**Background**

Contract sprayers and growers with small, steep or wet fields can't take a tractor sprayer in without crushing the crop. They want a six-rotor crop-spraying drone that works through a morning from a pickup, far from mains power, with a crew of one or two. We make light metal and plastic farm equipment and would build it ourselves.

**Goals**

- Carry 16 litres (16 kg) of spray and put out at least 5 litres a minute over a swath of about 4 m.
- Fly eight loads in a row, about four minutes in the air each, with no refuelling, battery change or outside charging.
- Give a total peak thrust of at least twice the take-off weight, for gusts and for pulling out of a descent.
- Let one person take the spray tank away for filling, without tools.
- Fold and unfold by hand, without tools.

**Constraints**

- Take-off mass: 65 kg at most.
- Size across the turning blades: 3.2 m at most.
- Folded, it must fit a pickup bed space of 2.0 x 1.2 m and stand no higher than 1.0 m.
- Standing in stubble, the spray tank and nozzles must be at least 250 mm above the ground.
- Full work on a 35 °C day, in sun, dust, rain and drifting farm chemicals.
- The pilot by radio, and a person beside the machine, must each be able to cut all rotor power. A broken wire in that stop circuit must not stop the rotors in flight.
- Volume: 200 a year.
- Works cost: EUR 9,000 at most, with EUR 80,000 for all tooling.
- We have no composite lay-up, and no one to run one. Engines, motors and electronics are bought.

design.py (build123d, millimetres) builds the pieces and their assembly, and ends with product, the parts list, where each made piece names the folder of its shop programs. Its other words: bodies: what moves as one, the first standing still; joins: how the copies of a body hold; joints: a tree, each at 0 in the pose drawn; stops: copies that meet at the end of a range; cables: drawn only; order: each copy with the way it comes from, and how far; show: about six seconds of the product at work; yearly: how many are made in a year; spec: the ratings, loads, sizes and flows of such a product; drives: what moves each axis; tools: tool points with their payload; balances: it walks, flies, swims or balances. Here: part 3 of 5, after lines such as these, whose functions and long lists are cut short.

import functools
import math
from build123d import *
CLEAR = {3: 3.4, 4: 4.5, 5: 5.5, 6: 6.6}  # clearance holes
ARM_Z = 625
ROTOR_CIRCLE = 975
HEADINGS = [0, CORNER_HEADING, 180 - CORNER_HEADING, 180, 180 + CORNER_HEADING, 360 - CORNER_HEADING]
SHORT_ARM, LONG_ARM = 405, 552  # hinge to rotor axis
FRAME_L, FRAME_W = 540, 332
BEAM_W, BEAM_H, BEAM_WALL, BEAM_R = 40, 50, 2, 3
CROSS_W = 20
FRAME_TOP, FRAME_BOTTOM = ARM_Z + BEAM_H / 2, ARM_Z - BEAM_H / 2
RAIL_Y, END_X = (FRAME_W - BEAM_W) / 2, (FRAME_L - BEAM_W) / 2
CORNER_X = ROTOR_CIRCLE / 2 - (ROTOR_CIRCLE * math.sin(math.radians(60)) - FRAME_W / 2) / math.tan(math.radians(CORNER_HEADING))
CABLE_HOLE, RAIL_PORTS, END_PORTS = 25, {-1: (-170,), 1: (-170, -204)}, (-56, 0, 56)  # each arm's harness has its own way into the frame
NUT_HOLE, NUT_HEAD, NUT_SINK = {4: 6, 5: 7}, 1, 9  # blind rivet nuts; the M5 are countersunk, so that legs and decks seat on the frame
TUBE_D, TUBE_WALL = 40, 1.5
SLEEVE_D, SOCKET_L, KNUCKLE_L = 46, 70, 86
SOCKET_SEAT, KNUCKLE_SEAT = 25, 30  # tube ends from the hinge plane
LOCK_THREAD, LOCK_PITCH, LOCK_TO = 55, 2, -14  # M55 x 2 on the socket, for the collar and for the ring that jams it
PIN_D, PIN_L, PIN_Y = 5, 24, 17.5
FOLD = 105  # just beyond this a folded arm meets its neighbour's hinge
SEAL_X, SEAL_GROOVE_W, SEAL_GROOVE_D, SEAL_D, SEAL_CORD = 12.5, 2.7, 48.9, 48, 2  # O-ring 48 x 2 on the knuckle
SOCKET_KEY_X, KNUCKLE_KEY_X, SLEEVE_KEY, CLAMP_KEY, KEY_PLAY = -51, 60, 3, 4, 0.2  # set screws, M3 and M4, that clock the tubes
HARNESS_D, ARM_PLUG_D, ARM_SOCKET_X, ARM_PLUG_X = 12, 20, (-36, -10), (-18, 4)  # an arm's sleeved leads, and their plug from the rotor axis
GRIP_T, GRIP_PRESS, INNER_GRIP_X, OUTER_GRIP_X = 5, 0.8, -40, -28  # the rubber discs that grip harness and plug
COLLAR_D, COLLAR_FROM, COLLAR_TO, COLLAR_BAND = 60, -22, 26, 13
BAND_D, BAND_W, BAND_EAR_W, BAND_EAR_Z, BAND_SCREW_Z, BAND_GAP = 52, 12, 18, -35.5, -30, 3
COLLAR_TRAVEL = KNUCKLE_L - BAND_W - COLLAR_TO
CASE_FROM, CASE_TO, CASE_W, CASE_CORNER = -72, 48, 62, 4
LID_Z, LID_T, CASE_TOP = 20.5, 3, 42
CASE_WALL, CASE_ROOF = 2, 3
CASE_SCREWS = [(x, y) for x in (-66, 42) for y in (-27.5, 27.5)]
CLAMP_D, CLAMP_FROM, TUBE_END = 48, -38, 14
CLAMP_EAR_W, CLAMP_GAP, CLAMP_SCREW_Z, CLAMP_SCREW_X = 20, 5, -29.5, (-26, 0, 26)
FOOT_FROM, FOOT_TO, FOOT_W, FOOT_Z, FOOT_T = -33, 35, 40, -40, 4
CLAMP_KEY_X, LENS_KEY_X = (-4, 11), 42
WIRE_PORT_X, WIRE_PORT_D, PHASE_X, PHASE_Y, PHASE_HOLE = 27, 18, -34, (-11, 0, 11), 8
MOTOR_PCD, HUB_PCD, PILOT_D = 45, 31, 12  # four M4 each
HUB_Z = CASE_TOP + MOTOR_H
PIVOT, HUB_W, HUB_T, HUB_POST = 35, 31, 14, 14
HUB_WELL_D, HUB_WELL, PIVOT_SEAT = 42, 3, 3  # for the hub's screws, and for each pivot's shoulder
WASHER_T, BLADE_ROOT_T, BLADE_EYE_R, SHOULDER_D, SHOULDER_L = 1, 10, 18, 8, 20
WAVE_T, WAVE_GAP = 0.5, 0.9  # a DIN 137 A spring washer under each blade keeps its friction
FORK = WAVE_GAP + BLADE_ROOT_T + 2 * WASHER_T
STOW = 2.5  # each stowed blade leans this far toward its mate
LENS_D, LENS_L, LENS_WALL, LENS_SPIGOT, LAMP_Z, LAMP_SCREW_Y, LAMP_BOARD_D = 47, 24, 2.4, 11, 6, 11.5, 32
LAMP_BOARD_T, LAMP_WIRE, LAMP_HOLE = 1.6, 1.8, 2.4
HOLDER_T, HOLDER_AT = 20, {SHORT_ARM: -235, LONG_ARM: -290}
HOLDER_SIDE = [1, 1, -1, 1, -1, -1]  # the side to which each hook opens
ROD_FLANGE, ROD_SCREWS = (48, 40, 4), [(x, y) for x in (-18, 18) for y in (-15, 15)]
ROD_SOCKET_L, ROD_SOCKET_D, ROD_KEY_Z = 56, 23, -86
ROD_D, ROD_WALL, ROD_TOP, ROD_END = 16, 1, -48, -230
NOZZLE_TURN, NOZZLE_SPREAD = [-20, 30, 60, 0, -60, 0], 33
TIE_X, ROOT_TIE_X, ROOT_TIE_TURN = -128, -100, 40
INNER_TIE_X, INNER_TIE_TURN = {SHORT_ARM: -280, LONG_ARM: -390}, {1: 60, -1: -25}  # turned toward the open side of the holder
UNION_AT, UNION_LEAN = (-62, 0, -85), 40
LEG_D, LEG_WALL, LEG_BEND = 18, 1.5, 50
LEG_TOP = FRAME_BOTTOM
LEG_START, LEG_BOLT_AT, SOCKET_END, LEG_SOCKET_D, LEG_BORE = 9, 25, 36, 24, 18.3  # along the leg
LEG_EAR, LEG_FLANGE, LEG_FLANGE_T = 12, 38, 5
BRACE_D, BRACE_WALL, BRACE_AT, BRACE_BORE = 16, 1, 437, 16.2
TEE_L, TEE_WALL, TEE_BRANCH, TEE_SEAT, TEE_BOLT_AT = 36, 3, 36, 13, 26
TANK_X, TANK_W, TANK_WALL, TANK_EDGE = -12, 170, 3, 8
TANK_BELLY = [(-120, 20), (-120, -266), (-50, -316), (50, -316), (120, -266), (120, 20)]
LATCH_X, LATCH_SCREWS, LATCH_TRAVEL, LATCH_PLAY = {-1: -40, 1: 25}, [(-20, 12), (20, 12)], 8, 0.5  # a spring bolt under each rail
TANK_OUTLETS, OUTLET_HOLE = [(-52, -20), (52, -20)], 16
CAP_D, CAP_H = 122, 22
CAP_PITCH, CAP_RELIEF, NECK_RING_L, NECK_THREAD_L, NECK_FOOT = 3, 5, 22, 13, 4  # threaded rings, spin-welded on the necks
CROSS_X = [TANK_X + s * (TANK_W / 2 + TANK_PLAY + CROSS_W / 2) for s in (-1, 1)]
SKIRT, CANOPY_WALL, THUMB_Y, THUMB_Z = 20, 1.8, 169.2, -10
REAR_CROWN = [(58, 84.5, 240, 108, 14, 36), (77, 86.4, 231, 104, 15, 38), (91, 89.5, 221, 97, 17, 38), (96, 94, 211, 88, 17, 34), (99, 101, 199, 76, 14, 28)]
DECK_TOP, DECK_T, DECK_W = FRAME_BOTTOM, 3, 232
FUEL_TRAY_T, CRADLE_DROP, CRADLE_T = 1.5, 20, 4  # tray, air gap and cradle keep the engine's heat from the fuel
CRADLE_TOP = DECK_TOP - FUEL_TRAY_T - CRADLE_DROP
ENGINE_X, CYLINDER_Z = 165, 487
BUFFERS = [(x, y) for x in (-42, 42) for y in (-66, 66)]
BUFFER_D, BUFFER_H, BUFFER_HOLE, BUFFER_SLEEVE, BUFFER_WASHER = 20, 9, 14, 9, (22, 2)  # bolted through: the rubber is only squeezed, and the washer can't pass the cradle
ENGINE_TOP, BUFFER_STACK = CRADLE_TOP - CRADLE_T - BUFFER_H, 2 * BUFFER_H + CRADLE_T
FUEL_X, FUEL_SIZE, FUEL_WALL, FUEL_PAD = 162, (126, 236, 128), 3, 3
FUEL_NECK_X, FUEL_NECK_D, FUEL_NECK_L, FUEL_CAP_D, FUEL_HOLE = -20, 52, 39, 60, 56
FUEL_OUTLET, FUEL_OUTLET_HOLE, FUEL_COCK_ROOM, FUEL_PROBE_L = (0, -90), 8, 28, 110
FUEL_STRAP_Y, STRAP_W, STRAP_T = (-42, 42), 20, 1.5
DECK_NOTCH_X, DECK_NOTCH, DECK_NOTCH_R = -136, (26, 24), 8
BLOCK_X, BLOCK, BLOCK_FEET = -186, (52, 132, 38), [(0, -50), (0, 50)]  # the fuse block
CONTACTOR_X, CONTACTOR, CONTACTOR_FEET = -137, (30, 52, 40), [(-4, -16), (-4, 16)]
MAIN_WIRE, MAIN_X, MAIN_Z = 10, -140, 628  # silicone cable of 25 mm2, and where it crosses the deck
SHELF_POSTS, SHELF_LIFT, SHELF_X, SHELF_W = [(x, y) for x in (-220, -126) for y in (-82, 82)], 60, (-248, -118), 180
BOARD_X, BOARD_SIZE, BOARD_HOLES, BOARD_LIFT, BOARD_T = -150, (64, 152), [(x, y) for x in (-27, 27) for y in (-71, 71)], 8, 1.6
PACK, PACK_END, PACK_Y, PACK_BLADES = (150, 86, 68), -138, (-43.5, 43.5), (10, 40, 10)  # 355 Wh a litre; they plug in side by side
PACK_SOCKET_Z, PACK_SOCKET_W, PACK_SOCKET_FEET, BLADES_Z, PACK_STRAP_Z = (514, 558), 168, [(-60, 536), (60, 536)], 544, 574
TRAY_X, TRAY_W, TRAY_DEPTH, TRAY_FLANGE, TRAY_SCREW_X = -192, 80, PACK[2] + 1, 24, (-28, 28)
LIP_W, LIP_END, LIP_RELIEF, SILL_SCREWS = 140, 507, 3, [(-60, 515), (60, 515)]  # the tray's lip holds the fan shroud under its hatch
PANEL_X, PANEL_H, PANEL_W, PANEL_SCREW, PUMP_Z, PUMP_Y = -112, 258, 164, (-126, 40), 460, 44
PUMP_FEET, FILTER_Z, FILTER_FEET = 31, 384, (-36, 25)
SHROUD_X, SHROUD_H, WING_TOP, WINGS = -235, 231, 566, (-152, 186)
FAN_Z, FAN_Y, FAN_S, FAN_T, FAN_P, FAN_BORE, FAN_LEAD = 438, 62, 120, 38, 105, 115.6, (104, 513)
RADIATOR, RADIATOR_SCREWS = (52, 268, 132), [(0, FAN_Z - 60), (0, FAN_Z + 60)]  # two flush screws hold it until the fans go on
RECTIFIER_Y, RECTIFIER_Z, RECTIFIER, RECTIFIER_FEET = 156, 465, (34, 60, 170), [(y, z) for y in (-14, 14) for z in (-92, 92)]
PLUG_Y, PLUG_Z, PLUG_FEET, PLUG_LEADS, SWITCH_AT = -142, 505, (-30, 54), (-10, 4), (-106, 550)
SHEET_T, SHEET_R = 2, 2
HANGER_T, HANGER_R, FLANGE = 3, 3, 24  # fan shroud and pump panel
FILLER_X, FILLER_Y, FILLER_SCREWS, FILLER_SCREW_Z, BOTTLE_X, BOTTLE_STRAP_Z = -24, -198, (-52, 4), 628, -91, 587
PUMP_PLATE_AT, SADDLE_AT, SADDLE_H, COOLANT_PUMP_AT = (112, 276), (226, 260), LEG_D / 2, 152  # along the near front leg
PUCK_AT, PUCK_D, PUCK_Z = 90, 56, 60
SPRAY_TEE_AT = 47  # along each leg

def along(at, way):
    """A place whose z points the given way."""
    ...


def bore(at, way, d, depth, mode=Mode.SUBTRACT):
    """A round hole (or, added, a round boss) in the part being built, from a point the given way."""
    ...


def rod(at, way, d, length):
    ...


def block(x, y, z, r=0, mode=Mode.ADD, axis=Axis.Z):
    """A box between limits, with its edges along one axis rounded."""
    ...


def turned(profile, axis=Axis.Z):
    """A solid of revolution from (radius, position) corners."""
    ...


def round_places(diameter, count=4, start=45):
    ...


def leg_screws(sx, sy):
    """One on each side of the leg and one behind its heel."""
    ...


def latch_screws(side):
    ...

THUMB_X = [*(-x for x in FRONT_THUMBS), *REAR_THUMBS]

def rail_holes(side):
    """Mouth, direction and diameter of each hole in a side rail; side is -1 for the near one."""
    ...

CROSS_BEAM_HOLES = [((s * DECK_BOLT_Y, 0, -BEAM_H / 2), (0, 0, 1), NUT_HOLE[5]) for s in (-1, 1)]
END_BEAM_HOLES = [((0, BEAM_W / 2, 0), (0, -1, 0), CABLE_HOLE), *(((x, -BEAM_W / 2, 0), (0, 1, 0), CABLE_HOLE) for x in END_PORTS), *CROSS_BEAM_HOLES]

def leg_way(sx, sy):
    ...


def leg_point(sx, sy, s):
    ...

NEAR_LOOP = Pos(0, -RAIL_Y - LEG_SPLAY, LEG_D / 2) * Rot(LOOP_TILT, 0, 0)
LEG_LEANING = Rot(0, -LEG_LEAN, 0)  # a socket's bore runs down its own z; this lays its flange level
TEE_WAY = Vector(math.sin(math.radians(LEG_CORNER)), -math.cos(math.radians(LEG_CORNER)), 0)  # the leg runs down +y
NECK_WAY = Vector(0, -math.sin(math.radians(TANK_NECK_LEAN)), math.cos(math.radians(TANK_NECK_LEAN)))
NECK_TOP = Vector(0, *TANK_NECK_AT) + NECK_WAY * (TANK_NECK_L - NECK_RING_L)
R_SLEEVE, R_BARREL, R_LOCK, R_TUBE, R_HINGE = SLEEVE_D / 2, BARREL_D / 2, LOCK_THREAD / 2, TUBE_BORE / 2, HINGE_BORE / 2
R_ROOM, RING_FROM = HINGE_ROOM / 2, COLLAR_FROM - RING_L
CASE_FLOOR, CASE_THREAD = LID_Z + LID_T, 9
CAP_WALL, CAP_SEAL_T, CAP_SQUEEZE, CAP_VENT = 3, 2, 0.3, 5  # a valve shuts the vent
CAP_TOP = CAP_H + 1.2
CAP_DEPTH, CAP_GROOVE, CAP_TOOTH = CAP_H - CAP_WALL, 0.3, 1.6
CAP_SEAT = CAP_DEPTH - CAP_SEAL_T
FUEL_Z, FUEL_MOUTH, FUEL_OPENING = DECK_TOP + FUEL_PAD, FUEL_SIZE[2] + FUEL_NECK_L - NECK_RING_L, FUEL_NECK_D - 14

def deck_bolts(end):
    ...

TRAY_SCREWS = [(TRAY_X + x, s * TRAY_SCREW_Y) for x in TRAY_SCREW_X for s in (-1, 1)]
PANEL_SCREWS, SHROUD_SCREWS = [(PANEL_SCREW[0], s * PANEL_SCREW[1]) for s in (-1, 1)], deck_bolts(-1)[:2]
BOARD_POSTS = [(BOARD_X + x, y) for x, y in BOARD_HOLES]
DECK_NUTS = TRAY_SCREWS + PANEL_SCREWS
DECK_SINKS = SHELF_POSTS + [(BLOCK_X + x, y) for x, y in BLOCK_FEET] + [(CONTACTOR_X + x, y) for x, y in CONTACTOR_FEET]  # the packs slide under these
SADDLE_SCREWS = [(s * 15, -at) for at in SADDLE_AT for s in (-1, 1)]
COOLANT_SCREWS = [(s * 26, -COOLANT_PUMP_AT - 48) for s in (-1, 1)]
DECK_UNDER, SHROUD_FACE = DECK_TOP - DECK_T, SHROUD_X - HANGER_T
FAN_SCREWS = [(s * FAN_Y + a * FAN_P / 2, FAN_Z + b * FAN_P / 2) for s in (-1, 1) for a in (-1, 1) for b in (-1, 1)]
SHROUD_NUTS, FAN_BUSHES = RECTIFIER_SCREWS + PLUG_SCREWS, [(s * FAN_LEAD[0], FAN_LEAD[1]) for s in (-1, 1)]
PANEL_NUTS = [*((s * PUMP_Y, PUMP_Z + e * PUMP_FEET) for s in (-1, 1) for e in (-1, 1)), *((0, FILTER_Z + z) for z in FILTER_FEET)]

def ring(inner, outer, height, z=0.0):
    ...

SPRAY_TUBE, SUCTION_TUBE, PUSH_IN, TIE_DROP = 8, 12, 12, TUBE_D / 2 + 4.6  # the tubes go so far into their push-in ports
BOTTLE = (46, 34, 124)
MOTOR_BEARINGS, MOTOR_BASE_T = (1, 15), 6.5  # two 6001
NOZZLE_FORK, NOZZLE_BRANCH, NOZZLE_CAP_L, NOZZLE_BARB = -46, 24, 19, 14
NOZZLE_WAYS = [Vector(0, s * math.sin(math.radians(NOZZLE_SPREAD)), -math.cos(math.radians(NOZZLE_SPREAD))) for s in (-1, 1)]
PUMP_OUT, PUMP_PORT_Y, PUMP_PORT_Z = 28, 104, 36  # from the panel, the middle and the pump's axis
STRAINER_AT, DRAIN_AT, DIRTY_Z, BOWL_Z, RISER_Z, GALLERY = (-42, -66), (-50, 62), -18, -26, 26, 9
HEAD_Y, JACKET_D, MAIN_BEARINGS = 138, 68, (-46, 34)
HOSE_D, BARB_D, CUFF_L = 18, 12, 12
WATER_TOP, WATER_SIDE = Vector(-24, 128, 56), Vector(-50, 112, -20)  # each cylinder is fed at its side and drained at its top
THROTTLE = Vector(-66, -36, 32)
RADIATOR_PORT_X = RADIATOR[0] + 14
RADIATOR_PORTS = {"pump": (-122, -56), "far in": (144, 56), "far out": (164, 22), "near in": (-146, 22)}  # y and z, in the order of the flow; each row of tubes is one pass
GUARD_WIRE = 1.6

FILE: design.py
COOLANT_D, COOLANT_IN, COOLANT_OUT = 38, Vector(34, 31, 20), Vector(34, -32, 20)


def make_coolant_pump():
    """On its plate, with y up the leg: foot, head and the band between the brass cans."""
    with BuildPart() as pump:
        block((-32, 32), (-55, -41), (0, 3), 4)
        block((-14, 14), (-52, 36), (0, 5))
        for y, length in ((-40, 15), (-1.5, 3), (25, 12.5)):
            rod((0, y, 20), (0, 1, 0), COOLANT_D + 2, length)
        for y in (-25, 1.5):
            bore((0, y, 20), (0, 1, 0), COOLANT_D, 23.5)
        for port in (COOLANT_IN, COOLANT_OUT):
            rod(port, (-1, 0, 0), BARB_D, port.X)
        for x, y in COOLANT_SCREWS:
            bore((x, y + COOLANT_PUMP_AT, 0), (0, 0, 1), CLEAR[4], 3)
    return pump.part


def make_coolant_can():
    with BuildPart() as can:
        rod((0, 0, 20), (0, 1, 0), COOLANT_D, 23.5)
    return can.part


def make_leg_saddle():
    with BuildPart() as saddle:
        block((-21, 21), (-8, 8), (-14, SADDLE_H - 0.6), 6, axis=Axis.Y)
        block((-21, 21), (-8, 8), (0, SADDLE_H - 0.6))
        bore((0, -8, 0), (0, 1, 0), LEG_D, 16)
        block((-LEG_D / 2, LEG_D / 2), (-8, 8), (0, 20), mode=Mode.SUBTRACT)
        for x, _ in SADDLE_SCREWS[:2]:
            bore((x, 0, SADDLE_H), (0, 0, -1), 4, 14)  # M4
    return saddle.part


FILLER_FACE = -FRAME_W / 2 - NUT_HEAD - SHEET_T
FILLER_OUT, FILLER_TOP = FILLER_FACE - FILLER_Y, 38
SPILL_WAY, SPILL_Z, SPILL_BARB = Vector(BOTTLE_X - FILLER_X, FILLER_OUT - BOTTLE[1] / 2).normalized(), 29, 5.6  # from the neck to the bottle


def make_filler_neck():
    """About its own axis, at the height of its screws."""
    with BuildPart() as neck:
        add(turned([(8, -24), (11, -24), (11, 4), (13, 4), (13, 22), (17, 25), (17, FILLER_TOP), (13, FILLER_TOP), (13, 28), (8, 22)]))
        block((-36, 36), (FILLER_OUT - 3, FILLER_OUT), (-8, 16), 4, axis=Axis.Y)
        block((-9, 9), (10, FILLER_OUT - 2), (6, 16))
        rod(SPILL_WAY * 15 + Vector(0, 0, SPILL_Z), SPILL_WAY, SPILL_BARB, 14)
        for x in FILLER_SCREWS:
            bore((x - FILLER_X, FILLER_OUT, 0), (0, -1, 0), CLEAR[4], 3)
    return neck.part


def make_radiator_cap():
    with BuildPart() as cap:
        add(turned([(0, FILLER_TOP), (17, FILLER_TOP), (17, FILLER_TOP - 5), (22, FILLER_TOP - 5), (22, FILLER_TOP + 6), (18, FILLER_TOP + 10), (0, FILLER_TOP + 11)]))
        block((-30, 30), (-7, 7), (FILLER_TOP + 3, FILLER_TOP + 6), 5)
    return cap.part


def make_filler_sleeve():
    return turned([(11, 4), (15.5, 4), (15.5, -16), (13.5, -22), (13.5, -50), (14.5, -54), (14.5, -64), (7, -64), (7, -52), (11, -46)])


def make_filler_tail():
    return turned([(4, -54), (7, -54), (7, -64), (9, -64), (9, -70), (6, -72), (6, -82), (4, -82)])


HOSE_TEE_REACH = 22


def make_hose_tee():
    with BuildPart() as tee:
        ways = ((1, 0, 0), (-1, 0, 0), (0, 0, 1))
        rod((-10, 0, 0), (1, 0, 0), HOSE_D - 2, 20)
        for way in ways:
            rod((0, 0, 0), way, BARB_D, HOSE_TEE_REACH)
        for way in ways:
            bore((0, 0, 0), way, BARB_D - 3, HOSE_TEE_REACH)
    return tee.part


def make_hose_end():
    """The length of hose that lies on a barb, whose tip is z = 0."""
    return ring(BARB_D - 0.8, HOSE_D, CUFF_L, -CUFF_L)


def make_hose_clip():
    with BuildPart() as clip:
        add(ring(HOSE_D, HOSE_D + 1.4, 8, -10))
        rod((HOSE_D / 2 + 3.4, -6, -6), (0, 1, 0), 6.6, 12)  # housing of the worm
        rod((HOSE_D / 2 + 3.4, 6, -6), (0, 1, 0), 5, 3)
    return clip.part


def make_overflow_bottle():
    wide, deep, high = BOTTLE
    with BuildPart() as bottle:
        block((-wide / 2, wide / 2), (-deep, 0), (0, high), 6)
        fillet(bottle.faces().sort_by(Axis.Z)[-1].edges(), 5)
        rod((0, -deep / 2, high), (0, 0, 1), 24, 12)
        block((1.5 - wide / 2, wide / 2 - 1.5), (1.5 - deep, -1.5), (1.5, high - 4), 4.5, Mode.SUBTRACT)
        bore((0, -deep / 2, high - 5), (0, 0, 1), 20, 18)
    return bottle.part


def make_bottle_cap():
    with BuildPart() as cap:
        add(turned([(12, 1), (15, 1), (15, 14), (13, 16), (4, 16), (4, SPILL_Z), (0, SPILL_Z), (0, 12), (12, 12)]))
        rod((0, 0, SPILL_Z - 4), -SPILL_WAY, SPILL_BARB, 16)
    return cap.part



def pack_blades(y, mode=Mode.ADD):
    """Power, balance and thermistor contacts, whose cut corner is their key."""
    deep, wide, high = PACK_BLADES
    with BuildSketch(Plane.YZ.offset(PACK_END)) as face:
        with Locations((y, BLADES_Z)):
            Rectangle(wide, high)
        chamfer(face.vertices().group_by(Axis.Y)[0].sort_by(Axis.X)[0], 4)
    extrude(face.sketch, amount=-deep, mode=mode)


def make_buffer_pack():
    with BuildPart() as pack:
        block((PACK_END - PACK[0], PACK_END), (-PACK[1] / 2, PACK[1] / 2), (DECK_UNDER - TRAY_DEPTH, DECK_UNDER - TRAY_DEPTH + PACK[2]), 4, axis=Axis.X)
        pack_blades(0, Mode.SUBTRACT)
    return pack.part


def make_pack_socket():
    with BuildPart() as socket:
        block((PACK_END, PANEL_X), (-PACK_SOCKET_W / 2, PACK_SOCKET_W / 2), PACK_SOCKET_Z, 3, axis=Axis.Y)
        for y in PACK_Y:
            pack_blades(y)
        for y, z in PACK_SOCKET_FEET:
            bore((PANEL_X, y, z), (-1, 0, 0), 4, 10)  # M4
    return socket.part


def footed(size, feet):
    """A sealed case with threaded inserts in its floor."""
    with BuildPart() as unit:
        add(cased(size))
        for x, y in feet:
            bore((x, y, 0), (0, 0, 1), 4, 10)  # M4
    return unit.part


MINUS_STUD = 62


def make_fuse_block():
    with BuildPart() as unit:
        add(footed(BLOCK, BLOCK_FEET))
        z = MAIN_Z - DECK_TOP
        block((0, MAIN_X - BLOCK_X + 8), (MINUS_STUD - 14, MINUS_STUD), (z - 9, z + 7), 3, axis=Axis.Y)  # cover of the minus stud
    return unit.part


def make_contactor():
    return footed(CONTACTOR, CONTACTOR_FEET)


RECTIFIER_BOX = Vector(-44, 0, 55)  # the generator's leads enter here, from below


def make_rectifier():
    """From the shroud toward -x."""
    deep, wide, high = RECTIFIER
    with BuildPart() as unit:
        block((-deep, 0), (-wide / 2, wide / 2), (-high / 2, high / 2), 3, axis=Axis.X)
        block((-3, 0), (8 - wide / 2, wide / 2 - 8), (-high / 2 - 14, high / 2 + 14), 4, axis=Axis.X)
        with Locations(*[(-deep, y, 0) for y in range(-20, 21, 10)]):  # fins
            Box(20, 6, high + 2, mode=Mode.SUBTRACT)
        block((RECTIFIER_BOX.X - 10, -20), (6 - wide / 2, wide / 2 - 6), (RECTIFIER_BOX.Z, high / 2), 3, axis=Axis.X)
        for y, z in RECTIFIER_FEET:
            bore((0, y, z), (-1, 0, 0), CLEAR[4], 3)
    return unit.part


def make_main_socket():
    with BuildPart() as socket:
        block((-42, 0), (-10, 10), (-22, 16), 4)
        block((-3, 0), (-8, 8), (PLUG_FEET[0] - 7, PLUG_FEET[1] + 7), 3, axis=Axis.X)
        block((-39, -15), (-7, 7), (0, 16), 3, Mode.SUBTRACT)
        for z in PLUG_FEET:
            bore((0, 0, z), (-1, 0, 0), CLEAR[4], 3)
    return socket.part


def make_main_plug():
    with BuildPart() as plug:
        block((-39, -15), (-7, 7), (0, 16), 3)
        block((-42, -12), (-10, 10), (16, 46), 4)
    return plug.part


SWITCH_PINS = 2.5


def make_stop_switch():
    with BuildPart() as switch:
        block((-6.5, 6.5), (-4, 4), (-10, 0))
        for x in (-SWITCH_PINS / 2, SWITCH_PINS / 2):
            block((x - 0.4, x + 0.4), (-1, 1), (-14, -10))
        add(turned([(0, 0), (3, 0), (3, 9), (1, 9), (1.5, 18), (0, 19.5)]))
    return switch.part


GUARD_T = 1


def make_switch_guard():
    """Its cheeks stand beyond the lever."""
    with BuildPart() as guard:
        block((-13, 13), (-9.5, 9.5), (0, 20))
        block((-14, 14), (GUARD_T - 9.5, 9.5 - GUARD_T), (GUARD_T, 21), mode=Mode.SUBTRACT)
        fillet(guard.edges().filter_by(Axis.Y).group_by(Axis.Z)[-1], 8)
        Hole(3.2)
    return guard.part


def make_switch_nut():
    with BuildPart() as nut:
        with BuildSketch():
            RegularPolygon(5, 6, major_radius=False)
        extrude(amount=3.2)
        Hole(3)
    return nut.part


CONTROLLER, RADIO, STOP_RECEIVER = (52, 80, 20), (30, 44, 12), (30, 28, 8)


def cased(size):
    with BuildPart() as case:
        block((-size[0] / 2, size[0] / 2), (-size[1] / 2, size[1] / 2), (0, size[2]), 5)
        chamfer(case.faces().sort_by(Axis.Z)[-1].edges(), 2)
    return case.part


def make_flight_controller():
    return cased(CONTROLLER)


def make_radio():
    return cased(RADIO)


def make_stop_receiver():
    return cased(STOP_RECEIVER)


def make_satellite_puck():
    """On a clip for the tube, which runs along x."""
    r = PUCK_D / 2
    with BuildPart() as puck:
        rod((-5, 0, 0), (1, 0, 0), TUBE_D + 6, 10)
        add(turned([(0, 18), (4.6, 18), (4.6, PUCK_Z - 4), (r - 8, PUCK_Z), (r, PUCK_Z + 4), (r, PUCK_Z + 9), (r - 6, PUCK_Z + 14), (0, PUCK_Z + 16)]))
        bore((-5, 0, 0), (1, 0, 0), TUBE_D, 10)
    return puck.part


# ================================================================ Where the copies stand, how they are joined and the order in which they go in

PLACES, BODIES, JOINS, JOINTS, STOPS, DRIVES, CABLES = {}, {"frame": []}, [], [], [], [], []
X, Y, Z = Vector(1, 0, 0), Vector(0, 1, 0), Vector(0, 0, 1)
ACROSS, UPRIGHT = Plane.YZ.location, Plane.XZ.location
SCREW_KINDS = {"ISO4762": "Cap screw", "ISO7380": "Button screw", "ISO10642": "Countersunk screw", "ISO4026": "Set screw"}
SCREWS = {}


def numbers(vector):
    return [round(v, 4) + 0.0 for v in vector]


def point(spot, *at):
    return (spot * Pos(*at)).position


def pointing(spot, way):
    return point(spot, Vector(way)) - spot.position


def place(piece, *spots, body="frame"):
    """Enters copies of a piece and gives their names."""
    known = PLACES.setdefault(piece, [])
    names = [f"{piece}-{len(known) + n + 1}" for n in range(len(spots))]
    known += spots
    BODIES.setdefault(body, []).extend(names)
    return names


def put(names, way=None, travel=0, **words):
    return {"put": list(names), **({"from": numbers(way), "travel": travel} if way is not None else {}), **words}


def group(name, steps, way, travel):
    return [{"group": name, "steps": steps}, put(["@" + name], way, travel)]


def inserted(piece, spots, travel, body="frame", aside=None):
    """Steps for copies that each come from their own +z, and before that from the side if there is no straight way."""
    by_way = {}
    for name, spot in zip(place(piece, *spots, body=body), spots):
        by_way.setdefault(tuple(numbers(pointing(spot, Z))), []).append(name)
    return [put(names, path=[numbers(Vector(way) * travel), numbers(aside)]) if aside else put(names, way, travel) for way, names in by_way.items()]


def screwed(standard, spots, body="frame"):
    kind, size = standard.split()
    SCREWS[f"{SCREW_KINDS[kind]} {size}"] = standard
    return inserted(f"{SCREW_KINDS[kind]} {size}", spots, int(size.split("x")[1]) + 2, body)


def join(how, ones, others):
    JOINS.extend([a, b, how] for a in ones for b in others)


def clinched(sheet, spots):
    steps = inserted("Clinch nut", spots, 5)
    join("press", sheet, [name for step in steps for name in step["put"]])
    return steps


def joint(name, kind, on, spot, axis=Z, **words):
    JOINTS.append({"name": name, "type": kind, "on": on, "moves": name, "at": numbers(spot.position), "axis": numbers(pointing(spot, axis)), **words})


def drive(name, fixed, moving, rated, peak, rpm):
    DRIVES.append({"joint": name, "by": fixed + moving, "rated": rated, "peak": peak, "speed": 6 * rpm})


def spin(name, spot, fixed, moving, rated, peak, rpm, axis=Z):
    joint(name, "hinge", "frame", spot, axis)
    drive(name, fixed, moving, rated, peak, rpm)


MOTORS = [Pos(x, y, ARM_Z) * Rot(0, 0, heading) for (x, y), heading in zip(round_places(2 * ROTOR_CIRCLE, 6, 0), HEADINGS)]
ARM_LENGTHS = [LONG_ARM if heading % 180 else SHORT_ARM for heading in HEADINGS]
HINGES = [motor * Pos(-length, 0, 0) for motor, length in zip(MOTORS, ARM_LENGTHS)]
ROOTS = [Pos(math.copysign(CORNER_X if heading % 180 else FRAME_L / 2, motor.position.X), math.copysign(FRAME_W / 2, motor.position.Y) * bool(heading % 180), ARM_Z) * Rot(0, 0, heading)
         for motor, heading in zip(MOTORS, HEADINGS)]
CORNERS = [(-1, -1), (1, -1), (1, 1), (-1, 1)]


def fit_frame():
    rail_spots = [Pos(0, s * RAIL_Y, ARM_Z) for s in (-1, 1)]
    end_spots = [Pos(s * END_X, 0, ARM_Z) * Rot(0, 0, -90 * s) for s in (-1, 1)]
    cross_spots = [Pos(x, 0, ARM_Z) * Rot(0, 0, 90) for x in CROSS_X]
    near, far, ends, crosses = place("Near rail", rail_spots[0]), place("Far rail", rail_spots[1]), place("End beam", *end_spots), place("Cross beam", *cross_spots)
    join("weld", near + far, ends + crosses)
    steps = [put(near), put(ends + crosses, Y, 50), put(far, Y, 50)]
    for k, (spot, hinge) in enumerate(zip(ROOTS, HINGES)):  # a jig holds each tube by its free end; its key hole is drilled in that jig after welding
        root = place("Corner root", spot * Rot(180 * (k % 3 == 2), 0, 0)) if k % 3 else place("Middle root", spot)
        inner = place("Inner tube", hinge)
        join("weld", root, inner + ([far, near][k // 3] if k % 3 else [ends[1 - k // 3]]))
        steps += [put(root, pointing(spot, X), 30), put(inner, pointing(spot, X), 70)]
    beams = zip(near + far + ends + crosses, rail_spots + end_spots + cross_spots, [rail_holes(-1), rail_holes(1)] + [END_BEAM_HOLES] * 2 + [CROSS_BEAM_HOLES] * 2)
    for beam_name, spot, holes in beams:
        for d, hole in NUT_HOLE.items():
            nuts = inserted(f"Rivet nut M{d}", [spot * along(at, -Vector(way)) for at, way, size in holes if size == hole], 16)
            join("crimp", [beam_name], [name for step in nuts for name in step["put"]])
            steps += nuts
    ports = [along((x, s * (RAIL_Y - BEAM_W / 2), ARM_Z), (0, -s, 0)) for s in (-1, 1) for x in RAIL_PORTS[s]] + [along((BEAM_W / 2 - END_X, y, ARM_Z), X) for y in END_PORTS]
    steps += inserted("Grommet", ports + [along((END_X - BEAM_W / 2, y, ARM_Z), -X) for y in END_PORTS], 8)
    for k, spot in enumerate(ROOTS):  # these are pushed in through the arm's tube
        at = spot.position
        mouth = along((math.copysign(round(CORNER_X), at.X), at.Y, ARM_Z), (0, at.Y, 0)) if k % 3 else spot * ACROSS
        steps += inserted("Grommet", [mouth], 5, aside=pointing(spot, X) * 320)
    return steps


def on_leg(sx, sy, s, outward):
    """A place on a leg's axis, with y up the leg and z toward the given side."""
    up = -leg_way(sx, sy)
    normal = (outward - up * outward.dot(up)).normalized()
    return Plane(leg_point(sx, sy, s), up.cross(normal), normal).location


SPRAY_TEES = {corner: on_leg(*corner, SPRAY_TEE_AT, Y * corner[1]) for corner in CORNERS}


def bolted(spot, grip, standard):
    """A screw along z through the middle of a place, and its lock nut."""
    return screwed(standard, [spot * Pos(0, 0, grip / 2)]) + inserted("Lock nut", [spot * Rot(180, 0, 0) * Pos(0, 0, grip / 2)], 10)


def fit_landing_gear():
    loops, tees, tee_spots = [], {}, {}
    for sy in (-1, 1):
        loop = place("Landing loop", Rot(0, 0, 90 + 90 * sy) * NEAR_LOOP)
        steps = [put(loop)]
        for sx in (-1, 1):
            down, top = leg_way(sx, sy), Pos(leg_point(sx, sy, 0)) * Rot(0, 0, math.degrees(math.atan2(sy, sx)))
            inward = (Y * -sy + down * down.dot(Y * sy)).normalized()
            tee_spots[sx, sy] = Plane(leg_point(sx, sy, BRACE_AT), inward, inward.cross(down)).location
            tees[sx, sy], clip = place("Brace tee", tee_spots[sx, sy]), place("Spray tee", SPRAY_TEES[sx, sy])
            join("clamp", clip, loop)
            steps += [put(tees[sx, sy], -down, BRACE_AT + 20), *bolted(tee_spots[sx, sy], LEG_D + 2 * TEE_WALL, "ISO7380 M4x30"), put(clip, -down, SPRAY_TEE_AT),
                      put(place("Leg socket", top * LEG_LEANING), -down, SOCKET_END), *bolted(top * LEG_LEANING * along((0, 0, -LEG_BOLT_AT), X), LEG_SOCKET_D, "ISO7380 M4x30")]
        loops.append(steps)
    braces = [place("Brace", Plane((leg_point(sx, 1, BRACE_AT).X, 0, leg_point(sx, 1, BRACE_AT).Z), Y, pointing(tee_spots[sx, 1], Z)).location)[0] for sx in (-1, 1)]
    steps = loops[0] + [put(braces, Y, TEE_BRANCH)] + group("far loop", loops[1], Y, TEE_BRANCH)
    for spot in tee_spots.values():
        steps += bolted(spot * Pos(TEE_WAY * TEE_BOLT_AT), BRACE_D + 2 * TEE_WALL, "ISO7380 M4x30")
    screws = [along((x, y, LEG_TOP - LEG_FLANGE_T), -Z) for corner in CORNERS for x, y in leg_screws(*corner)]
    return group("landing gear", steps, -Z, 30) + screwed("ISO4762 M5x20", screws)

def capped(name, piece, gasket_piece, mouth, on="frame"):
    """A cap with its gasket and vent valve, screwed onto the mouth of a neck."""
    seat = mouth * Pos(0, 0, -CAP_SQUEEZE)
    cap, seal = place(piece, seat * Pos(0, 0, -CAP_SEAT), body=name), place(gasket_piece, seat, body=name)
    valve = place("Vent valve", seat * Pos(0, 0, CAP_TOP - CAP_SEAT), body=name)
    join("press", seal + valve, cap)
    joint(name, "screw", on, mouth, pitch=CAP_PITCH, range=[0, 360 * CAP_DEPTH / CAP_PITCH], comes_out=True)
    return group(name, [put(cap), put(seal, pointing(mouth, -Z), CAP_H), put(valve, pointing(mouth, Z), 12)], pointing(mouth, Z), CAP_H + 5)


TANK, TANK_LIFT, LATCHES = Pos(TANK_X, 0, FRAME_TOP), 360, ("near latch", "far latch")
OUTLETS = [TANK * Pos(x, y, TANK_BELLY[2][1]) for x, y in TANK_OUTLETS]


def fit_spray_tank():
    """The tank lifts out by its handle once its two hoses are uncoupled and both bolts are drawn back to their rests; dropped in, it latches itself."""
    mouth, body = TANK * along(NECK_TOP, NECK_WAY) * Pos(0, 0, NECK_RING_L), "spray tank"
    tank, outlets, neck = place("Spray tank", TANK, body=body), place("Tank outlet", *OUTLETS, body=body), place("Tank neck", mouth, body=body)
    join("weld", tank, outlets + neck)  # spin-welded
    pads = place("Tank pad", *(Plane((x - s * CROSS_W / 2, 0, ARM_Z + 10), Y, X * -s).location for x, s in zip(CROSS_X, (-1, 1))))
    JOINS.extend([pad, f"Cross beam-{n}", "glue"] for n, pad in enumerate(pads, 1))
    steps = [put(pads, Z, 40)] + group(body, [put(tank), put(outlets, -Z, 10), put(neck, NECK_WAY, 10)], Z, 470)
    for name, side in zip(LATCHES, (-1, 1)):
        spot = Pos(TANK_X + LATCH_X[side], side * (RAIL_Y - BEAM_W / 2), FRAME_BOTTOM) * Rot(0, 0, 90 - 90 * side)
        case, bolt = place("Latch case", spot), place("Latch bolt", spot, body=name)
        joint(name, "slide", "frame", spot, Y, range=[0, LATCH_TRAVEL], holds_by=case + bolt)
        steps += [put(case + bolt, path=[numbers(Y * side * 10), [0, 0, -10]]), *screwed("ISO4762 M5x20", [along((x, y, FRAME_BOTTOM - 3), -Z) for x, y in latch_screws(side)])]
    joint(body, "slide", "frame", TANK, range=[0, TANK_LIFT], comes_out=True, holds_by="hand", after=dict.fromkeys(LATCHES, LATCH_TRAVEL))
    STOPS.append({"joint": body, "at": 0, "between": tank + ["Near rail-1"]})
    return steps + capped("tank cap", "Tank cap", "Tank gasket", mouth, body)


def hung(name, steps, outward):
    """A plate with all that it carries is brought under the frame and lifted."""
    return [{"group": name, "steps": steps}, put(["@" + name], path=[[0, 0, -70], numbers(outward * 300)])]


ENGINE, FUEL = Pos(ENGINE_X, 0, CYLINDER_Z), Pos(FUEL_X, 0, FUEL_Z)
FUEL_FILLER = FUEL * Pos(FUEL_NECK_X, 0, FUEL_MOUTH + NECK_RING_L)


def fit_engine_bay():
    throttle, heads = ENGINE * Pos(THROTTLE), [ENGINE * Plane((0, s * (HEAD_Y + 8), 0), Z * -1, Y * s).location for s in (-1, 1)]
    engine, stator, servo = place("Engine", ENGINE), place("Generator stator", ENGINE), place("Throttle servo", throttle)
    rotor, valve = place("Generator rotor", ENGINE, body="crank"), place("Throttle valve", throttle, body="throttle")
    bearings = [ENGINE * Pos(0, 0, z) for z in MAIN_BEARINGS]
    parts = engine + stator + servo + rotor + valve + place("Crankshaft", ENGINE, body="crank") + place("Main bearing inner ring", *bearings, body="crank") + place("Main bearing outer ring", *bearings)
    parts += place("Silencer", ENGINE) + place("Plug cap", *heads)
    spin("crank", ENGINE, stator, rotor, 10, 14, 7000)
    joint("throttle", "hinge", "frame", throttle, range=[0, 80])
    drive("throttle", servo, valve, 0.6, 2, 65)
    feet = [Pos(ENGINE_X + x, y, ENGINE_TOP) for x, y in BUFFERS]
    cradle = [put(place("Engine cradle", Pos(0, 0, CRADLE_TOP - CRADLE_T))), *inserted("Buffer rubber", [foot * along((0, 0, BUFFER_H), -Z) for foot in feet], 5),
              *inserted("Buffer rubber", [foot * Pos(0, 0, BUFFER_H + CRADLE_T) for foot in feet], 5)]
    steps = [put(parts), *group("cradle", cradle, Z, 15), *inserted("Buffer sleeve", feet, BUFFER_STACK + 2), *inserted("Buffer washer", [foot * Pos(0, 0, BUFFER_STACK) for foot in feet], 5),
             *screwed("ISO7380 M6x40", [foot * Pos(0, 0, BUFFER_STACK + BUFFER_WASHER[1]) for foot in feet]),
             *inserted("Cradle spacer", [Pos(x, y, CRADLE_TOP) for x, y in deck_bolts(1)], 5), put(place("Fuel tray", Pos(0, 0, DECK_TOP - FUEL_TRAY_T)), Z, 10)]
    tank, outlet, neck = place("Fuel tank", FUEL), place("Fuel outlet", FUEL * Pos(*FUEL_OUTLET)), place("Fuel neck", FUEL_FILLER)
    join("weld", tank, outlet + neck)  # spin-welded
    pad = place("Fuel pad", Pos(FUEL_X, 0, DECK_TOP))
    join("glue", pad, ["Fuel tray-1"])  # self-adhesive
    straps = place("Fuel strap", *(FUEL * Pos(0, y) * UPRIGHT for y in FUEL_STRAP_Y))
    join("tie", straps, tank + ["Fuel tray-1"])
    return [*hung("power set", steps, X), *screwed("ISO4762 M5x40", [along((x, y, CRADLE_TOP - CRADLE_T), -Z) for x, y in deck_bolts(1)]),
            *inserted("Air filter", [throttle * along((0, -22, 0), -Y)], 10), put(pad, Z, 60),
            *group("fuel tank", [put(tank), put(outlet, -Z, FUEL_PROBE_L + 5), put(neck, Z, 10)], Z, 90), put(straps, in_place="threaded")]


SHELF = Pos(0, 0, DECK_TOP + SHELF_LIFT)
BOARD = SHELF * Pos(BOARD_X, 0, SHEET_T + BOARD_LIFT)
CONTROLLER_AT, RADIO_AT = SHELF * Pos(-220, -28, SHEET_T), SHELF * Pos(-220, 48, SHEET_T)
STOP_RECEIVER_AT = RADIO_AT * Pos(0, 8, RADIO[2])  # on the radio, clear of its lead
PUMP_OUTLETS = {side: Pos(PANEL_X - PUMP_OUT, side * PUMP_PORT_Y, PUMP_Z + PUMP_PORT_Z) for side in (-1, 1)}
RECTIFIER_AT = Pos(SHROUD_FACE, RECTIFIER_Y, RECTIFIER_Z)


def fit_equipment_bay():
    under = lambda places, drop=0: [along((x, y, DECK_UNDER - drop), -Z) for x, y in places]
    facing = lambda x, places: [along((x, y, z), -X) for y, z in places]
    behind = lambda x, places: [along((x, y, z), X) for y, z in places]
    deck = place("Deck", Pos(0, 0, DECK_UNDER))
    steps = [put(deck), *clinched(deck, [Pos(x, y, DECK_TOP) for x, y in DECK_NUTS])]
    for side in (-1, 1):
        trim = place("Deck grommet", Pos(DECK_NOTCH_X, side * DECK_W / 2, DECK_UNDER) * Rot(0, 0, 90 - 90 * side))
        join("glue", trim, deck)
        steps.append(put(trim, Y * side, 30))
    steps += [*inserted("Fuse block", [Pos(BLOCK_X, 0, DECK_TOP)], 5), *inserted("Contactor", [Pos(CONTACTOR_X, 0, DECK_TOP)], 5),
              *inserted("Shelf standoff", [Pos(x, y, DECK_TOP) for x, y in SHELF_POSTS], 5), *screwed("ISO10642 M4x10", under(DECK_SINKS))]

    panel = place("Pump panel", Pos(PANEL_X, 0, DECK_UNDER) * Rot(0, 0, 180))
    pumps = [put(panel), *clinched(panel, behind(PANEL_X + HANGER_T, PANEL_NUTS))]
    for name, side in (("far pump", 1), ("near pump", -1)):
        spot = Pos(PANEL_X, 0, PUMP_Z) * Rot(90 - 90 * side, 0, 0)
        case, rotor, reducer = place("Spray pump", spot), place("Pump rotor", spot, body=name), place("Stem reducer", PUMP_OUTLETS[side])
        join("press", reducer, case)  # pushed in; the port's collet grips it all round
        spin(name, spot * Pos(-PUMP_OUT, 0, 0), case, rotor, 0.15, 0.35, 3200, Y)
        pumps += [put(case + rotor, -X, 10), put(reducer, Z, PUSH_IN + 2)]
    head = Pos(PANEL_X, 0, FILTER_Z)
    pumps += [put(place("Filter manifold", head) + place("Strainer bowl", head * Pos(*STRAINER_AT, BOWL_Z)) + place("Drain lever", head * Pos(*DRAIN_AT, -74)), -X, 10),
              *screwed("ISO7380 M4x10", facing(PANEL_X - 3, PANEL_NUTS))]
    tray = place("Battery tray", Pos(TRAY_X, 0, DECK_UNDER))
    steps += [*group("pumps", pumps, X, 30), *screwed("ISO7380 M4x10", under(PANEL_SCREWS, HANGER_T)),
              put(place("Pack socket", Pos()), -X, 160), *screwed("ISO7380 M4x10", behind(PANEL_X + HANGER_T, PACK_SOCKET_FEET)),
              {"group": "battery tray", "steps": [put(tray), *clinched(tray, behind(SHROUD_X + SHEET_T, SILL_SCREWS))]},
              put(["@battery tray"], path=[[0, 0, -6], [-110, 0, 0]]), *screwed("ISO7380 M4x8", under(TRAY_SCREWS, SHEET_T))]

    shroud = place("Fan shroud", Pos(SHROUD_FACE, 0, DECK_UNDER) * Rot(0, 0, 180))
    cooler = [put(shroud), *clinched(shroud, behind(SHROUD_X, SHROUD_NUTS)), *inserted("Wire bush", facing(SHROUD_FACE, FAN_BUSHES), 6), put(place("Radiator", Pos(SHROUD_X, 0, FAN_Z)), X, 10),
              *screwed("ISO10642 M4x10", facing(SHROUD_FACE, RADIATOR_SCREWS))]
    front = []  # these would be in the way of the shroud's screws
    for name, side in (("far fan", 1), ("near fan", -1)):
        spot = Plane((SHROUD_FACE, side * FAN_Y, FAN_Z), Y, -X).location
        case, rotor = place("Fan frame", spot), place("Fan rotor", spot, body=name)
        spin(name, spot, case, rotor, 0.075, 0.1, 9000)
        front += [put(case + rotor, -X, 10), put(place("Fan guard", spot * Pos(0, 0, FAN_T)), -X, 10)]
    inlet, switch = Pos(SHROUD_FACE, PLUG_Y, PLUG_Z), Plane((SHROUD_X, *SWITCH_AT), Z, -X).location
    cooler += [put(place("Main socket", inlet) + place("Main plug", inlet), -X, 10), put(place("Rectifier", RECTIFIER_AT), -X, 10), *screwed("ISO7380 M4x10", facing(SHROUD_FACE - 3, SHROUD_NUTS))]
    front += [*screwed("ISO4762 M4x50", facing(SHROUD_FACE - FAN_T - GUARD_WIRE, FAN_SCREWS)), put(place("Stop switch", switch), X, 25),
              *inserted("Switch guard", [switch * Pos(0, 0, HANGER_T)], 22), *inserted("Switch nut", [switch * Pos(0, 0, HANGER_T + GUARD_T)], 22)]

    packs, strap = place("Buffer pack", *(Pos(0, y, 0) for y in PACK_Y)), place("Battery strap", Pos(0, 0, PACK_STRAP_Z))
    join("tie", strap, packs + panel)

    shelf, units = place("Avionics shelf", SHELF), place("Flight controller", CONTROLLER_AT) + place("Radio", RADIO_AT)
    join("glue", shelf, units)  # foam tape
    receiver = place("Stop receiver", STOP_RECEIVER_AT)
    join("glue", receiver, ["Radio-1"])  # foam tape
    avionics = [put(shelf), *inserted("Board standoff", [SHELF * Pos(x, y, SHEET_T) for x, y in BOARD_POSTS], 5), *screwed("ISO4762 M3x5", [SHELF * along((x, y, 0), -Z) for x, y in BOARD_POSTS]),
                put(place("Distribution board", BOARD), Z, 10), *screwed("ISO4762 M3x5", [BOARD * Pos(x, y, BOARD_T) for x, y in BOARD_HOLES]), put(units, Z, 10), put(receiver, Z, 10)]
    return [*hung("equipment", steps, -X), *screwed("ISO4762 M5x20", under(deck_bolts(-1)[2:])),
            *group("cooler", cooler, -X, 110), *screwed("ISO4762 M5x20", under(SHROUD_SCREWS, HANGER_T)), *screwed("ISO7380 M4x8", facing(SHROUD_FACE, SILL_SCREWS)), *front,
            *group("avionics", avionics, Z, 15), *screwed("ISO7380 M4x8", [SHELF * Pos(x, y, SHEET_T) for x, y in SHELF_POSTS]),
            put(packs, -X, PACK[0] + 10), put(strap, in_place="threaded")]


PUMP_PLATE = on_leg(-1, -1, 0, -Y) * Pos(0, 0, SADDLE_H)
COOLANT_PUMP, FILLER, OVERFLOW = PUMP_PLATE * Pos(0, -COOLANT_PUMP_AT, DECK_T), Pos(FILLER_X, FILLER_Y, FILLER_SCREW_Z), Pos(BOTTLE_X, FILLER_FACE, FILLER_SCREW_Z - 120)
HOSE_TEE = Pos(-15, -194, 474) * Rot(0, -12, 0)


def barbs():
    """The piece, tip and direction of each barb in the coolant's circuit."""
    rows = [("Engine-1", point(ENGINE, port.X, s * port.Y, port.Z), way) for port, way in ((WATER_TOP, -X), (WATER_SIDE, -Z)) for s in (-1, 1)]
    rows += [("Radiator-1", (SHROUD_X + RADIATOR_PORT_X, y, FAN_Z + z), X) for y, z in RADIATOR_PORTS.values()]
    rows += [("Coolant pump-1", point(COOLANT_PUMP, port), pointing(COOLANT_PUMP, X)) for port in (COOLANT_IN, COOLANT_OUT)]
    return rows + [("Hose tee-1", point(HOSE_TEE, way * HOSE_TEE_REACH), pointing(HOSE_TEE, way)) for way in (X, -X, Z)]


def fit_hose_ends():
    steps = []
    for piece, tip, way in barbs():
        spot = Plane(tip, -Y, way).location if piece == "Hose tee-1" else along(tip, way)
        end, clip = place("Hose end", spot), place("Hose clip", spot)
        join("clamp", end, [piece])
        aside = [numbers(pointing(PUMP_PLATE, Z) * 100)] * (piece == "Coolant pump-1")
        steps.append(put(end + clip, path=[numbers(way * (CUFF_L + 2)), *aside]))
    return steps


def fit_cooling():
    out, plate_name = pointing(PUMP_PLATE, Z), place("Pump plate", PUMP_PLATE)
    saddles = place("Leg saddle", *(PUMP_PLATE * Pos(0, -at, -SADDLE_H) for at in SADDLE_AT))
    join("clamp", saddles + plate_name, ["Landing loop-1"])
    bracket, bottle = place("Filler bracket", Pos(0, FILLER_FACE + SHEET_T, FILLER_SCREW_Z) * UPRIGHT), place("Overflow bottle", OVERFLOW)
    strap = place("Bottle strap", Pos(BOTTLE_X, FILLER_FACE, BOTTLE_STRAP_Z))
    join("tie", strap, bracket + bottle)
    place("Hose tee", HOSE_TEE)  # it hangs in its three hoses
    nuts = clinched(plate_name, [PUMP_PLATE * along((x, y, 0), -Z) for x, y in COOLANT_SCREWS])
    return [put(saddles, -out, 25), *group("pump plate", [put(plate_name), *nuts], out, 10), *screwed("ISO7380 M4x12", [PUMP_PLATE * Pos(x, y, DECK_T) for x, y in SADDLE_SCREWS]),
            put(place("Coolant pump", COOLANT_PUMP) + place("Coolant can", COOLANT_PUMP * Pos(0, -25), COOLANT_PUMP * Pos(0, 1.5)), out, 10),
            *screwed("ISO7380 M4x10", [PUMP_PLATE * Pos(x, y, DECK_T + 3) for x, y in COOLANT_SCREWS]), put(bracket, -Y, 10),
            put([name for piece in ("Filler neck", "Radiator cap", "Filler sleeve", "Filler tail") for name in place(piece, FILLER)], -Y, 10),
            *screwed("ISO7380 M4x16", [along((x, FILLER_FACE - 3, FILLER_SCREW_Z), -Y) for x in FILLER_SCREWS]),
            put(bottle + place("Bottle cap", OVERFLOW * Pos(0, -BOTTLE[1] / 2, BOTTLE[2])), -Y, 10), put(strap, in_place="threaded"), put(["Hose tee-1"], -Y, 10), *fit_hose_ends()]


def fit_canopies():
    rear = [put(place("Rear canopy", Pos(0, 0, FRAME_TOP))), *inserted("Neck grommet", [Pos(FUEL_X + FUEL_NECK_X, 0, FRAME_TOP + REAR_CROWN[-1][0])], 8)]
    steps = [put(place("Front canopy", Pos(0, 0, FRAME_TOP)), Z, 70), *group("rear canopy", rear, Z, 150)]
    steps += inserted("Thumb screw", [along((x, s * THUMB_Y, FRAME_TOP + THUMB_Z), Y * s) for x in THUMB_X for s in (-1, 1)], 18)
    return steps + capped("fuel cap", "Fuel cap", "Fuel gasket", FUEL_FILLER)


FOLD_AFTER = {2: (3, 4), 3: (4,), 5: (6, 1), 6: (1,)}  # arms that must be out of the way
COLLAR_THREAD_L, HOLDER_OFF = LOCK_TO - COLLAR_FROM, {SHORT_ARM: 640, LONG_ARM: 900}
RING_LOOSE, RING_OFF = 180, 360 * (RING_FROM + SOCKET_L - BAND_W) / LOCK_PITCH
PUCK = ROOTS[5] * Pos(PUCK_AT, 0, 0)


def holder_off(n):
    return {f"holder {n}": HOLDER_OFF[ARM_LENGTHS[n - 1]]}


def folded(arms):
    return {name: value for n in arms for name, value in ((f"holder {n}", 0), (f"ring {n}", RING_LOOSE), (f"collar {n}.slide", COLLAR_TRAVEL), (f"arm {n}", FOLD))}


def root_tie(hinge):
    return hinge * Pos(ROOT_TIE_X, 0, 0) * Rot(ROOT_TIE_TURN, 0, 0)


def fit_hinge(n):
    hinge, arm = HINGES[n - 1], f"arm {n}"
    out, pivot = pointing(hinge, X), hinge * Pos(0, PIN_Y)
    bands = [hinge * Pos(x, 0, 0) * ACROSS for x in (-SOCKET_L, KNUCKLE_L - BAND_W)]
    socket, knuckle, pin = place("Fold socket", hinge), place("Fold knuckle", hinge, body=arm), place("Hinge pin", pivot * Pos(0, 0, -PIN_L / 2))
    clamps = [place("Tube clamp", spot, body=body) for spot, body in zip(bands, ("frame", arm))]
    outer = place("Long tube" if ARM_LENGTHS[n - 1] == LONG_ARM else "Short tube", hinge, body=arm)
    collar, jam_ring = place("Lock collar", hinge * ACROSS, body=f"collar {n}"), place("Stop ring", hinge * Pos(RING_FROM, 0, 0) * ACROSS, body=f"ring {n}")
    join("press", pin, socket)
    join("clamp", socket, clamps[0] + [f"Inner tube-{n}"])
    join("clamp", knuckle, clamps[1] + outer)
    unlocked = {f"holder {n}": 0, f"ring {n}": RING_LOOSE, f"collar {n}.slide": COLLAR_TRAVEL}
    joint(arm, "hinge", "frame", pivot, range=[0, FOLD], holds_by=pin + knuckle, after={**folded(FOLD_AFTER.get(n, ())[::-1]), **unlocked})
    # The collar is captive on the knuckle, where it turns and slides, and folds with it; its first 8 mm are four turns of the socket's thread
    joint(f"collar {n}", "turn-slide", arm, hinge, X, range=[0, COLLAR_TRAVEL], holds_by=collar + jam_ring, after={f"ring {n}": RING_LOOSE})
    joint(f"ring {n}", "screw", "frame", hinge, -X, pitch=LOCK_PITCH, range=[0, RING_OFF], comes_out=True)
    STOPS.extend({"joint": arm, "at": at, "between": knuckle + socket} for at in (0, FOLD))
    steps = [put(socket), put(knuckle, out, 15), put(pin, Z, 35), put(place("Hinge seal", hinge * Pos(SEAL_X + SEAL_GROOVE_W / 2, 0, 0) * ACROSS, body=arm), out, KNUCKLE_L - SEAL_X),
             put(collar, out, KNUCKLE_L - COLLAR_FROM + 2), put(clamps[1], out, 15), put(jam_ring, -out, 50), put(clamps[0], -out, 15)]
    motor = MOTORS[n - 1]
    grips = place("Inner cord grip", hinge * Pos(INNER_GRIP_X, 0, 0) * ACROSS), place("Outer cord grip", motor * Pos(OUTER_GRIP_X, 0, 0) * ACROSS, body=arm)
    plug = place("Arm socket", motor, body=arm) + place("Arm plug", motor, body=arm)
    JOINS.extend([[*grips[0], f"Inner tube-{n}", "press"], [*grips[1], *outer, "press"], [*grips[1], plug[0], "press"]])
    steps = [put(grips[0], out, 20), *group(f"hinge {n}", steps, out, SOCKET_L - SOCKET_SEAT + 5), put(outer, out, KNUCKLE_L - KNUCKLE_SEAT + 5),
             *group(f"plug {n}", [put(plug), put(grips[1], -out, 15)], out, TUBE_END - ARM_SOCKET_X[0] + 5)]
    if ARM_LENGTHS[n - 1] == SHORT_ARM:
        tie = place("Cable tie", root_tie(hinge) * ACROSS)
        join("tie", tie, [f"Inner tube-{n}"])
        steps.append(put(tie, in_place="tied"))
    for x, spot, body in zip((SOCKET_KEY_X, KNUCKLE_KEY_X), bands, ("frame", arm)):
        steps += screwed("ISO4026 M3x5", [hinge * Pos(x, 0, R_SLEEVE - 0.1)], body) + screwed("ISO4762 M4x16", [spot * along((BAND_EAR_W / 2, BAND_SCREW_Z, BAND_W / 2), X)], body)
    return steps


def union_spot(motor):
    """The union hangs between its two tubes."""
    return motor * Pos(UNION_AT) * Rot(0, 180 - UNION_LEAN, 0)


def fit_motor_unit(n):
    motor, arm, rotor = MOTORS[n - 1], f"arm {n}", f"rotor {n}"
    out, seat, lamp = pointing(motor, X), motor * Pos(0, 0, CASE_TOP), motor * Pos(CASE_TO, 0, 0) * ACROSS
    bearings = [seat * Pos(0, 0, z) for z in MOTOR_BEARINGS]
    stator, magnets = place("Motor stator", seat, body=arm), place("Motor magnets", seat, body=rotor)
    parts = stator + magnets + place("Motor base", seat, body=arm) + place("Motor bell", seat, body=rotor)
    parts += place("Motor bearing outer ring", *bearings, body=arm) + place("Motor bearing inner ring", *bearings, body=rotor)
    joint(rotor, "hinge", arm, seat, Z * (-1) ** n, after=holder_off(n))
    drive(rotor, stator, magnets, 4.2, 8.5, 4200)
    clamp, controller = place("Motor clamp", motor, body=arm), place("Speed controller", motor * Pos(0, 0, CASE_FLOOR), body=arm)
    join("glue", clamp, controller)  # heat-conducting adhesive
    join("clamp", clamp, [name for name in BODIES[arm] if " tube" in name])
    steps = [put(place("Controller case", motor, body=arm)), *inserted("Wire bush", [motor * Pos(PHASE_X, y, CASE_TOP) for y in PHASE_Y], 6, arm), put(parts, Z, 10),
             *screwed("ISO7380 M4x8", [motor * along((x, y, CASE_TOP - CASE_ROOF), -Z) for x, y in round_places(MOTOR_PCD)], arm),
             *group(f"lid {n}", [put(clamp), put(controller, Z, 10)], -Z, 20), *screwed("ISO4762 M3x10", [motor * along((x, y, LID_Z), -Z) for x, y in CASE_SCREWS], arm)]
    dome = [put(place("Lamp dome", lamp, body=arm)), put(place("Lamp board", lamp * Pos(0, 0, LAMP_Z - LAMP_BOARD_T), body=arm), -out, 25),
            *inserted("Lamp screw", [lamp * along((0, y, LAMP_Z - LAMP_BOARD_T), -Z) for y in (-LAMP_SCREW_Y, LAMP_SCREW_Y)], 25, arm)]
    keys = lambda x, sides: screwed("ISO4026 M4x5", [motor * along((x, s * (CLAMP_D / 2 - 0.1), 0), Y * s) for s in sides], arm)
    steps += group(f"lamp {n}", dome, out, 15) + keys(LENS_KEY_X, (-1, 1))
    steps = group(f"motor unit {n}", steps, out, TUBE_END - CLAMP_FROM + 5) + keys(CLAMP_KEY_X[0], (1,))
    return steps + screwed("ISO4762 M4x20", [motor * along((x, CLAMP_EAR_W / 2, CLAMP_SCREW_Z), Y) for x in CLAMP_SCREW_X], arm)


def inner_tie(n):
    return MOTORS[n - 1] * Pos(INNER_TIE_X[ARM_LENGTHS[n - 1]], 0, 0) * Rot(INNER_TIE_TURN[HOLDER_SIDE[n - 1]], 0, 0)


def fit_nozzle(n):
    motor, arm = MOTORS[n - 1], f"arm {n}"
    head, union = motor * Pos(0, 0, ROD_END) * Rot(0, 0, NOZZLE_TURN[n - 1]), union_spot(motor)
    outlets = [head * Plane(Z * NOZZLE_FORK + way * NOZZLE_BRANCH, X, way).location for way in NOZZLE_WAYS]
    lance, body = place("Nozzle rod", motor * Rot(0, 90, 0) * Rot(180, 0, 0), body=arm), place("Nozzle body", head, body=arm)
    tie = place("Cable tie", motor * Pos(TIE_X, 0, 0) * ACROSS, inner_tie(n) * ACROSS, body=arm)
    socket = place("Rod socket", motor * Pos(0, 0, FOOT_Z), body=arm)
    join("glue", socket, lance)  # epoxy fills the draft; the screw pegs it
    join("clamp", body, lance)
    join("tie", tie, [name for name in BODIES[arm] if " tube" in name])
    return [put(socket, -Z, 10),
            *screwed("ISO4762 M3x8", [motor * along((x, y, FOOT_Z - ROD_FLANGE[2]), -Z) for x, y in ROD_SCREWS], arm), put(lance, -Z, ROD_SOCKET_L),
            *inserted("Rod screw", [motor * along((0.15 - ROD_SOCKET_D / 2, 0, ROD_KEY_Z), -X)], 10, arm),
            put(body + place("Nozzle cap", *outlets, body=arm) + place("Nozzle tip", *outlets, body=arm), -Z, 25), put(tie, in_place="tied"),
            put(place("Tube union", union, body=arm) + place("Union collar 8", union * Pos(0, 0, -16.5), body=arm) + place("Union collar 6", union * Pos(0, 0, 13), body=arm), -Z, 10)]


BLADE_OPEN, BLADE_SWING = 90 + STOW, (228, 231)  # a blade's swing ends at the hub's post


def fit_propeller(n):
    """The blades are weighed and paired to 0.1 g; each propeller is then balanced on a mandrel by dressing the heavier tip."""
    motor, rotor = MOTORS[n - 1], f"rotor {n}"
    hub, pivots = motor * Pos(0, 0, HUB_Z), [motor * Pos(0, s * PIVOT, HUB_Z + HUB_T) for s in (-1, 1)]
    steps = [put(place("Hub base", hub, body=rotor), Z, 10), *screwed("ISO4762 M4x20", [hub * Pos(x, y, HUB_T - HUB_WELL) for x, y in round_places(HUB_PCD)], rotor)]
    steps += inserted("Wave washer", pivots, 5, rotor)
    washers, blades = place("Blade washer", *(pivot * Pos(0, 0, WAVE_GAP) for pivot in pivots), body=rotor), []
    for side, letter, pivot, washer in zip((-1, 1), "ab", pivots, washers):
        name = f"blade {n}{letter}"
        blade_name = place("Blade CW" if n % 2 else "Blade CCW", pivot * Pos(0, 0, (FORK + WAVE_GAP) / 2) * Rot(0, 0, 180 + side * STOW), body=name)
        bush = place("Blade bush", pivot * Pos(0, 0, WAVE_GAP + WASHER_T), body=name)
        join("press", bush, blade_name)
        joint(name, "hinge", rotor, pivot, Z * -side, range=[0, BLADE_SWING[(n + (side < 0)) % 2]], holds_by=[washer] + blade_name, after=holder_off(n))
        steps.append({"group": name, "steps": [put(blade_name), put(bush, Z, 10)]})
        blades.append("@" + name)
    steps += [put(washers, Z, 5), put(blades, Z, 20), put(place("Blade washer", *(pivot * Pos(0, 0, FORK - WASHER_T) for pivot in pivots), body=rotor), Z, 5),
              put(place("Hub cap", hub * Pos(0, 0, HUB_T + FORK), body=rotor), Z, 10),
              *inserted("Pivot screw", [pivot * Pos(0, 0, -PIVOT_SEAT) for pivot in pivots], 32, rotor)]
    spot = motor * Pos(HOLDER_AT[ARM_LENGTHS[n - 1]], 0, 0) * Rot(0, 0, 90 - 90 * HOLDER_SIDE[n - 1]) * ACROSS * Pos(0, 0, -HOLDER_T / 2)
    away = Pos(spot.position) * Rot(0, 0, HEADINGS[n - 1] - 55 * HOLDER_SIDE[n - 1])
    joint(f"holder {n}", "slide", f"arm {n}", away, X, range=[0, HOLDER_OFF[ARM_LENGTHS[n - 1]]], loose=True)
    return steps + [put(place("Blade holder", spot, body=f"holder {n}"), pointing(away, X), 200)]


def fit_puck():
    puck = place("Satellite puck", PUCK)
    join("clamp", puck, ["Inner tube-6"])
    return [put(puck, pointing(PUCK, X), 70)]


ARMS = range(1, 7)
# Every screw in a metal thread is set with thread locker, but for thumb screws and those with lock nuts. Stop rings and collars turn by hand, and get none
ORDER = fit_frame() + fit_landing_gear() + fit_engine_bay() + fit_equipment_bay() + fit_cooling() + fit_canopies() + fit_spray_tank() + fit_puck()
ORDER += [step for fit in (fit_hinge, fit_motor_unit, fit_nozzle, fit_propeller) for n in ARMS for step in fit(n)]


# ================================================================ Cables and hoses

def aimed(points):
    """Place and direction of each point. A point is a place, or a place and a direction; the first kind points from neighbour to neighbour."""
    spots, stations = [Vector(p[0] if isinstance(p, list) else p) for p in points], []
    for i, p in enumerate(points):
        legs = spots[i] - spots[max(i - 1, 0)], spots[min(i + 1, len(spots) - 1)] - spots[i]
        way = Vector(p[1]) if isinstance(p, list) else sum((leg.normalized() for leg in legs if leg.length), Vector())
        stations.append((spots[i], way.normalized()))
    return stations


def cable(d, finish, *runs):
    """Runs are a body and its points."""
    bodies, stations = [body for body, points in runs for _ in points], aimed([p for _, points in runs for p in points])
    CABLES.append({"d": d, "finish": finish, "through": [[body, [round(v, 1) + 0.0 for v in at], [round(v, 3) + 0.0 for v in way]] for body, (at, way) in zip(bodies, stations)]})


def lead(d, finish, *points):
    cable(d, finish, ("frame", points))
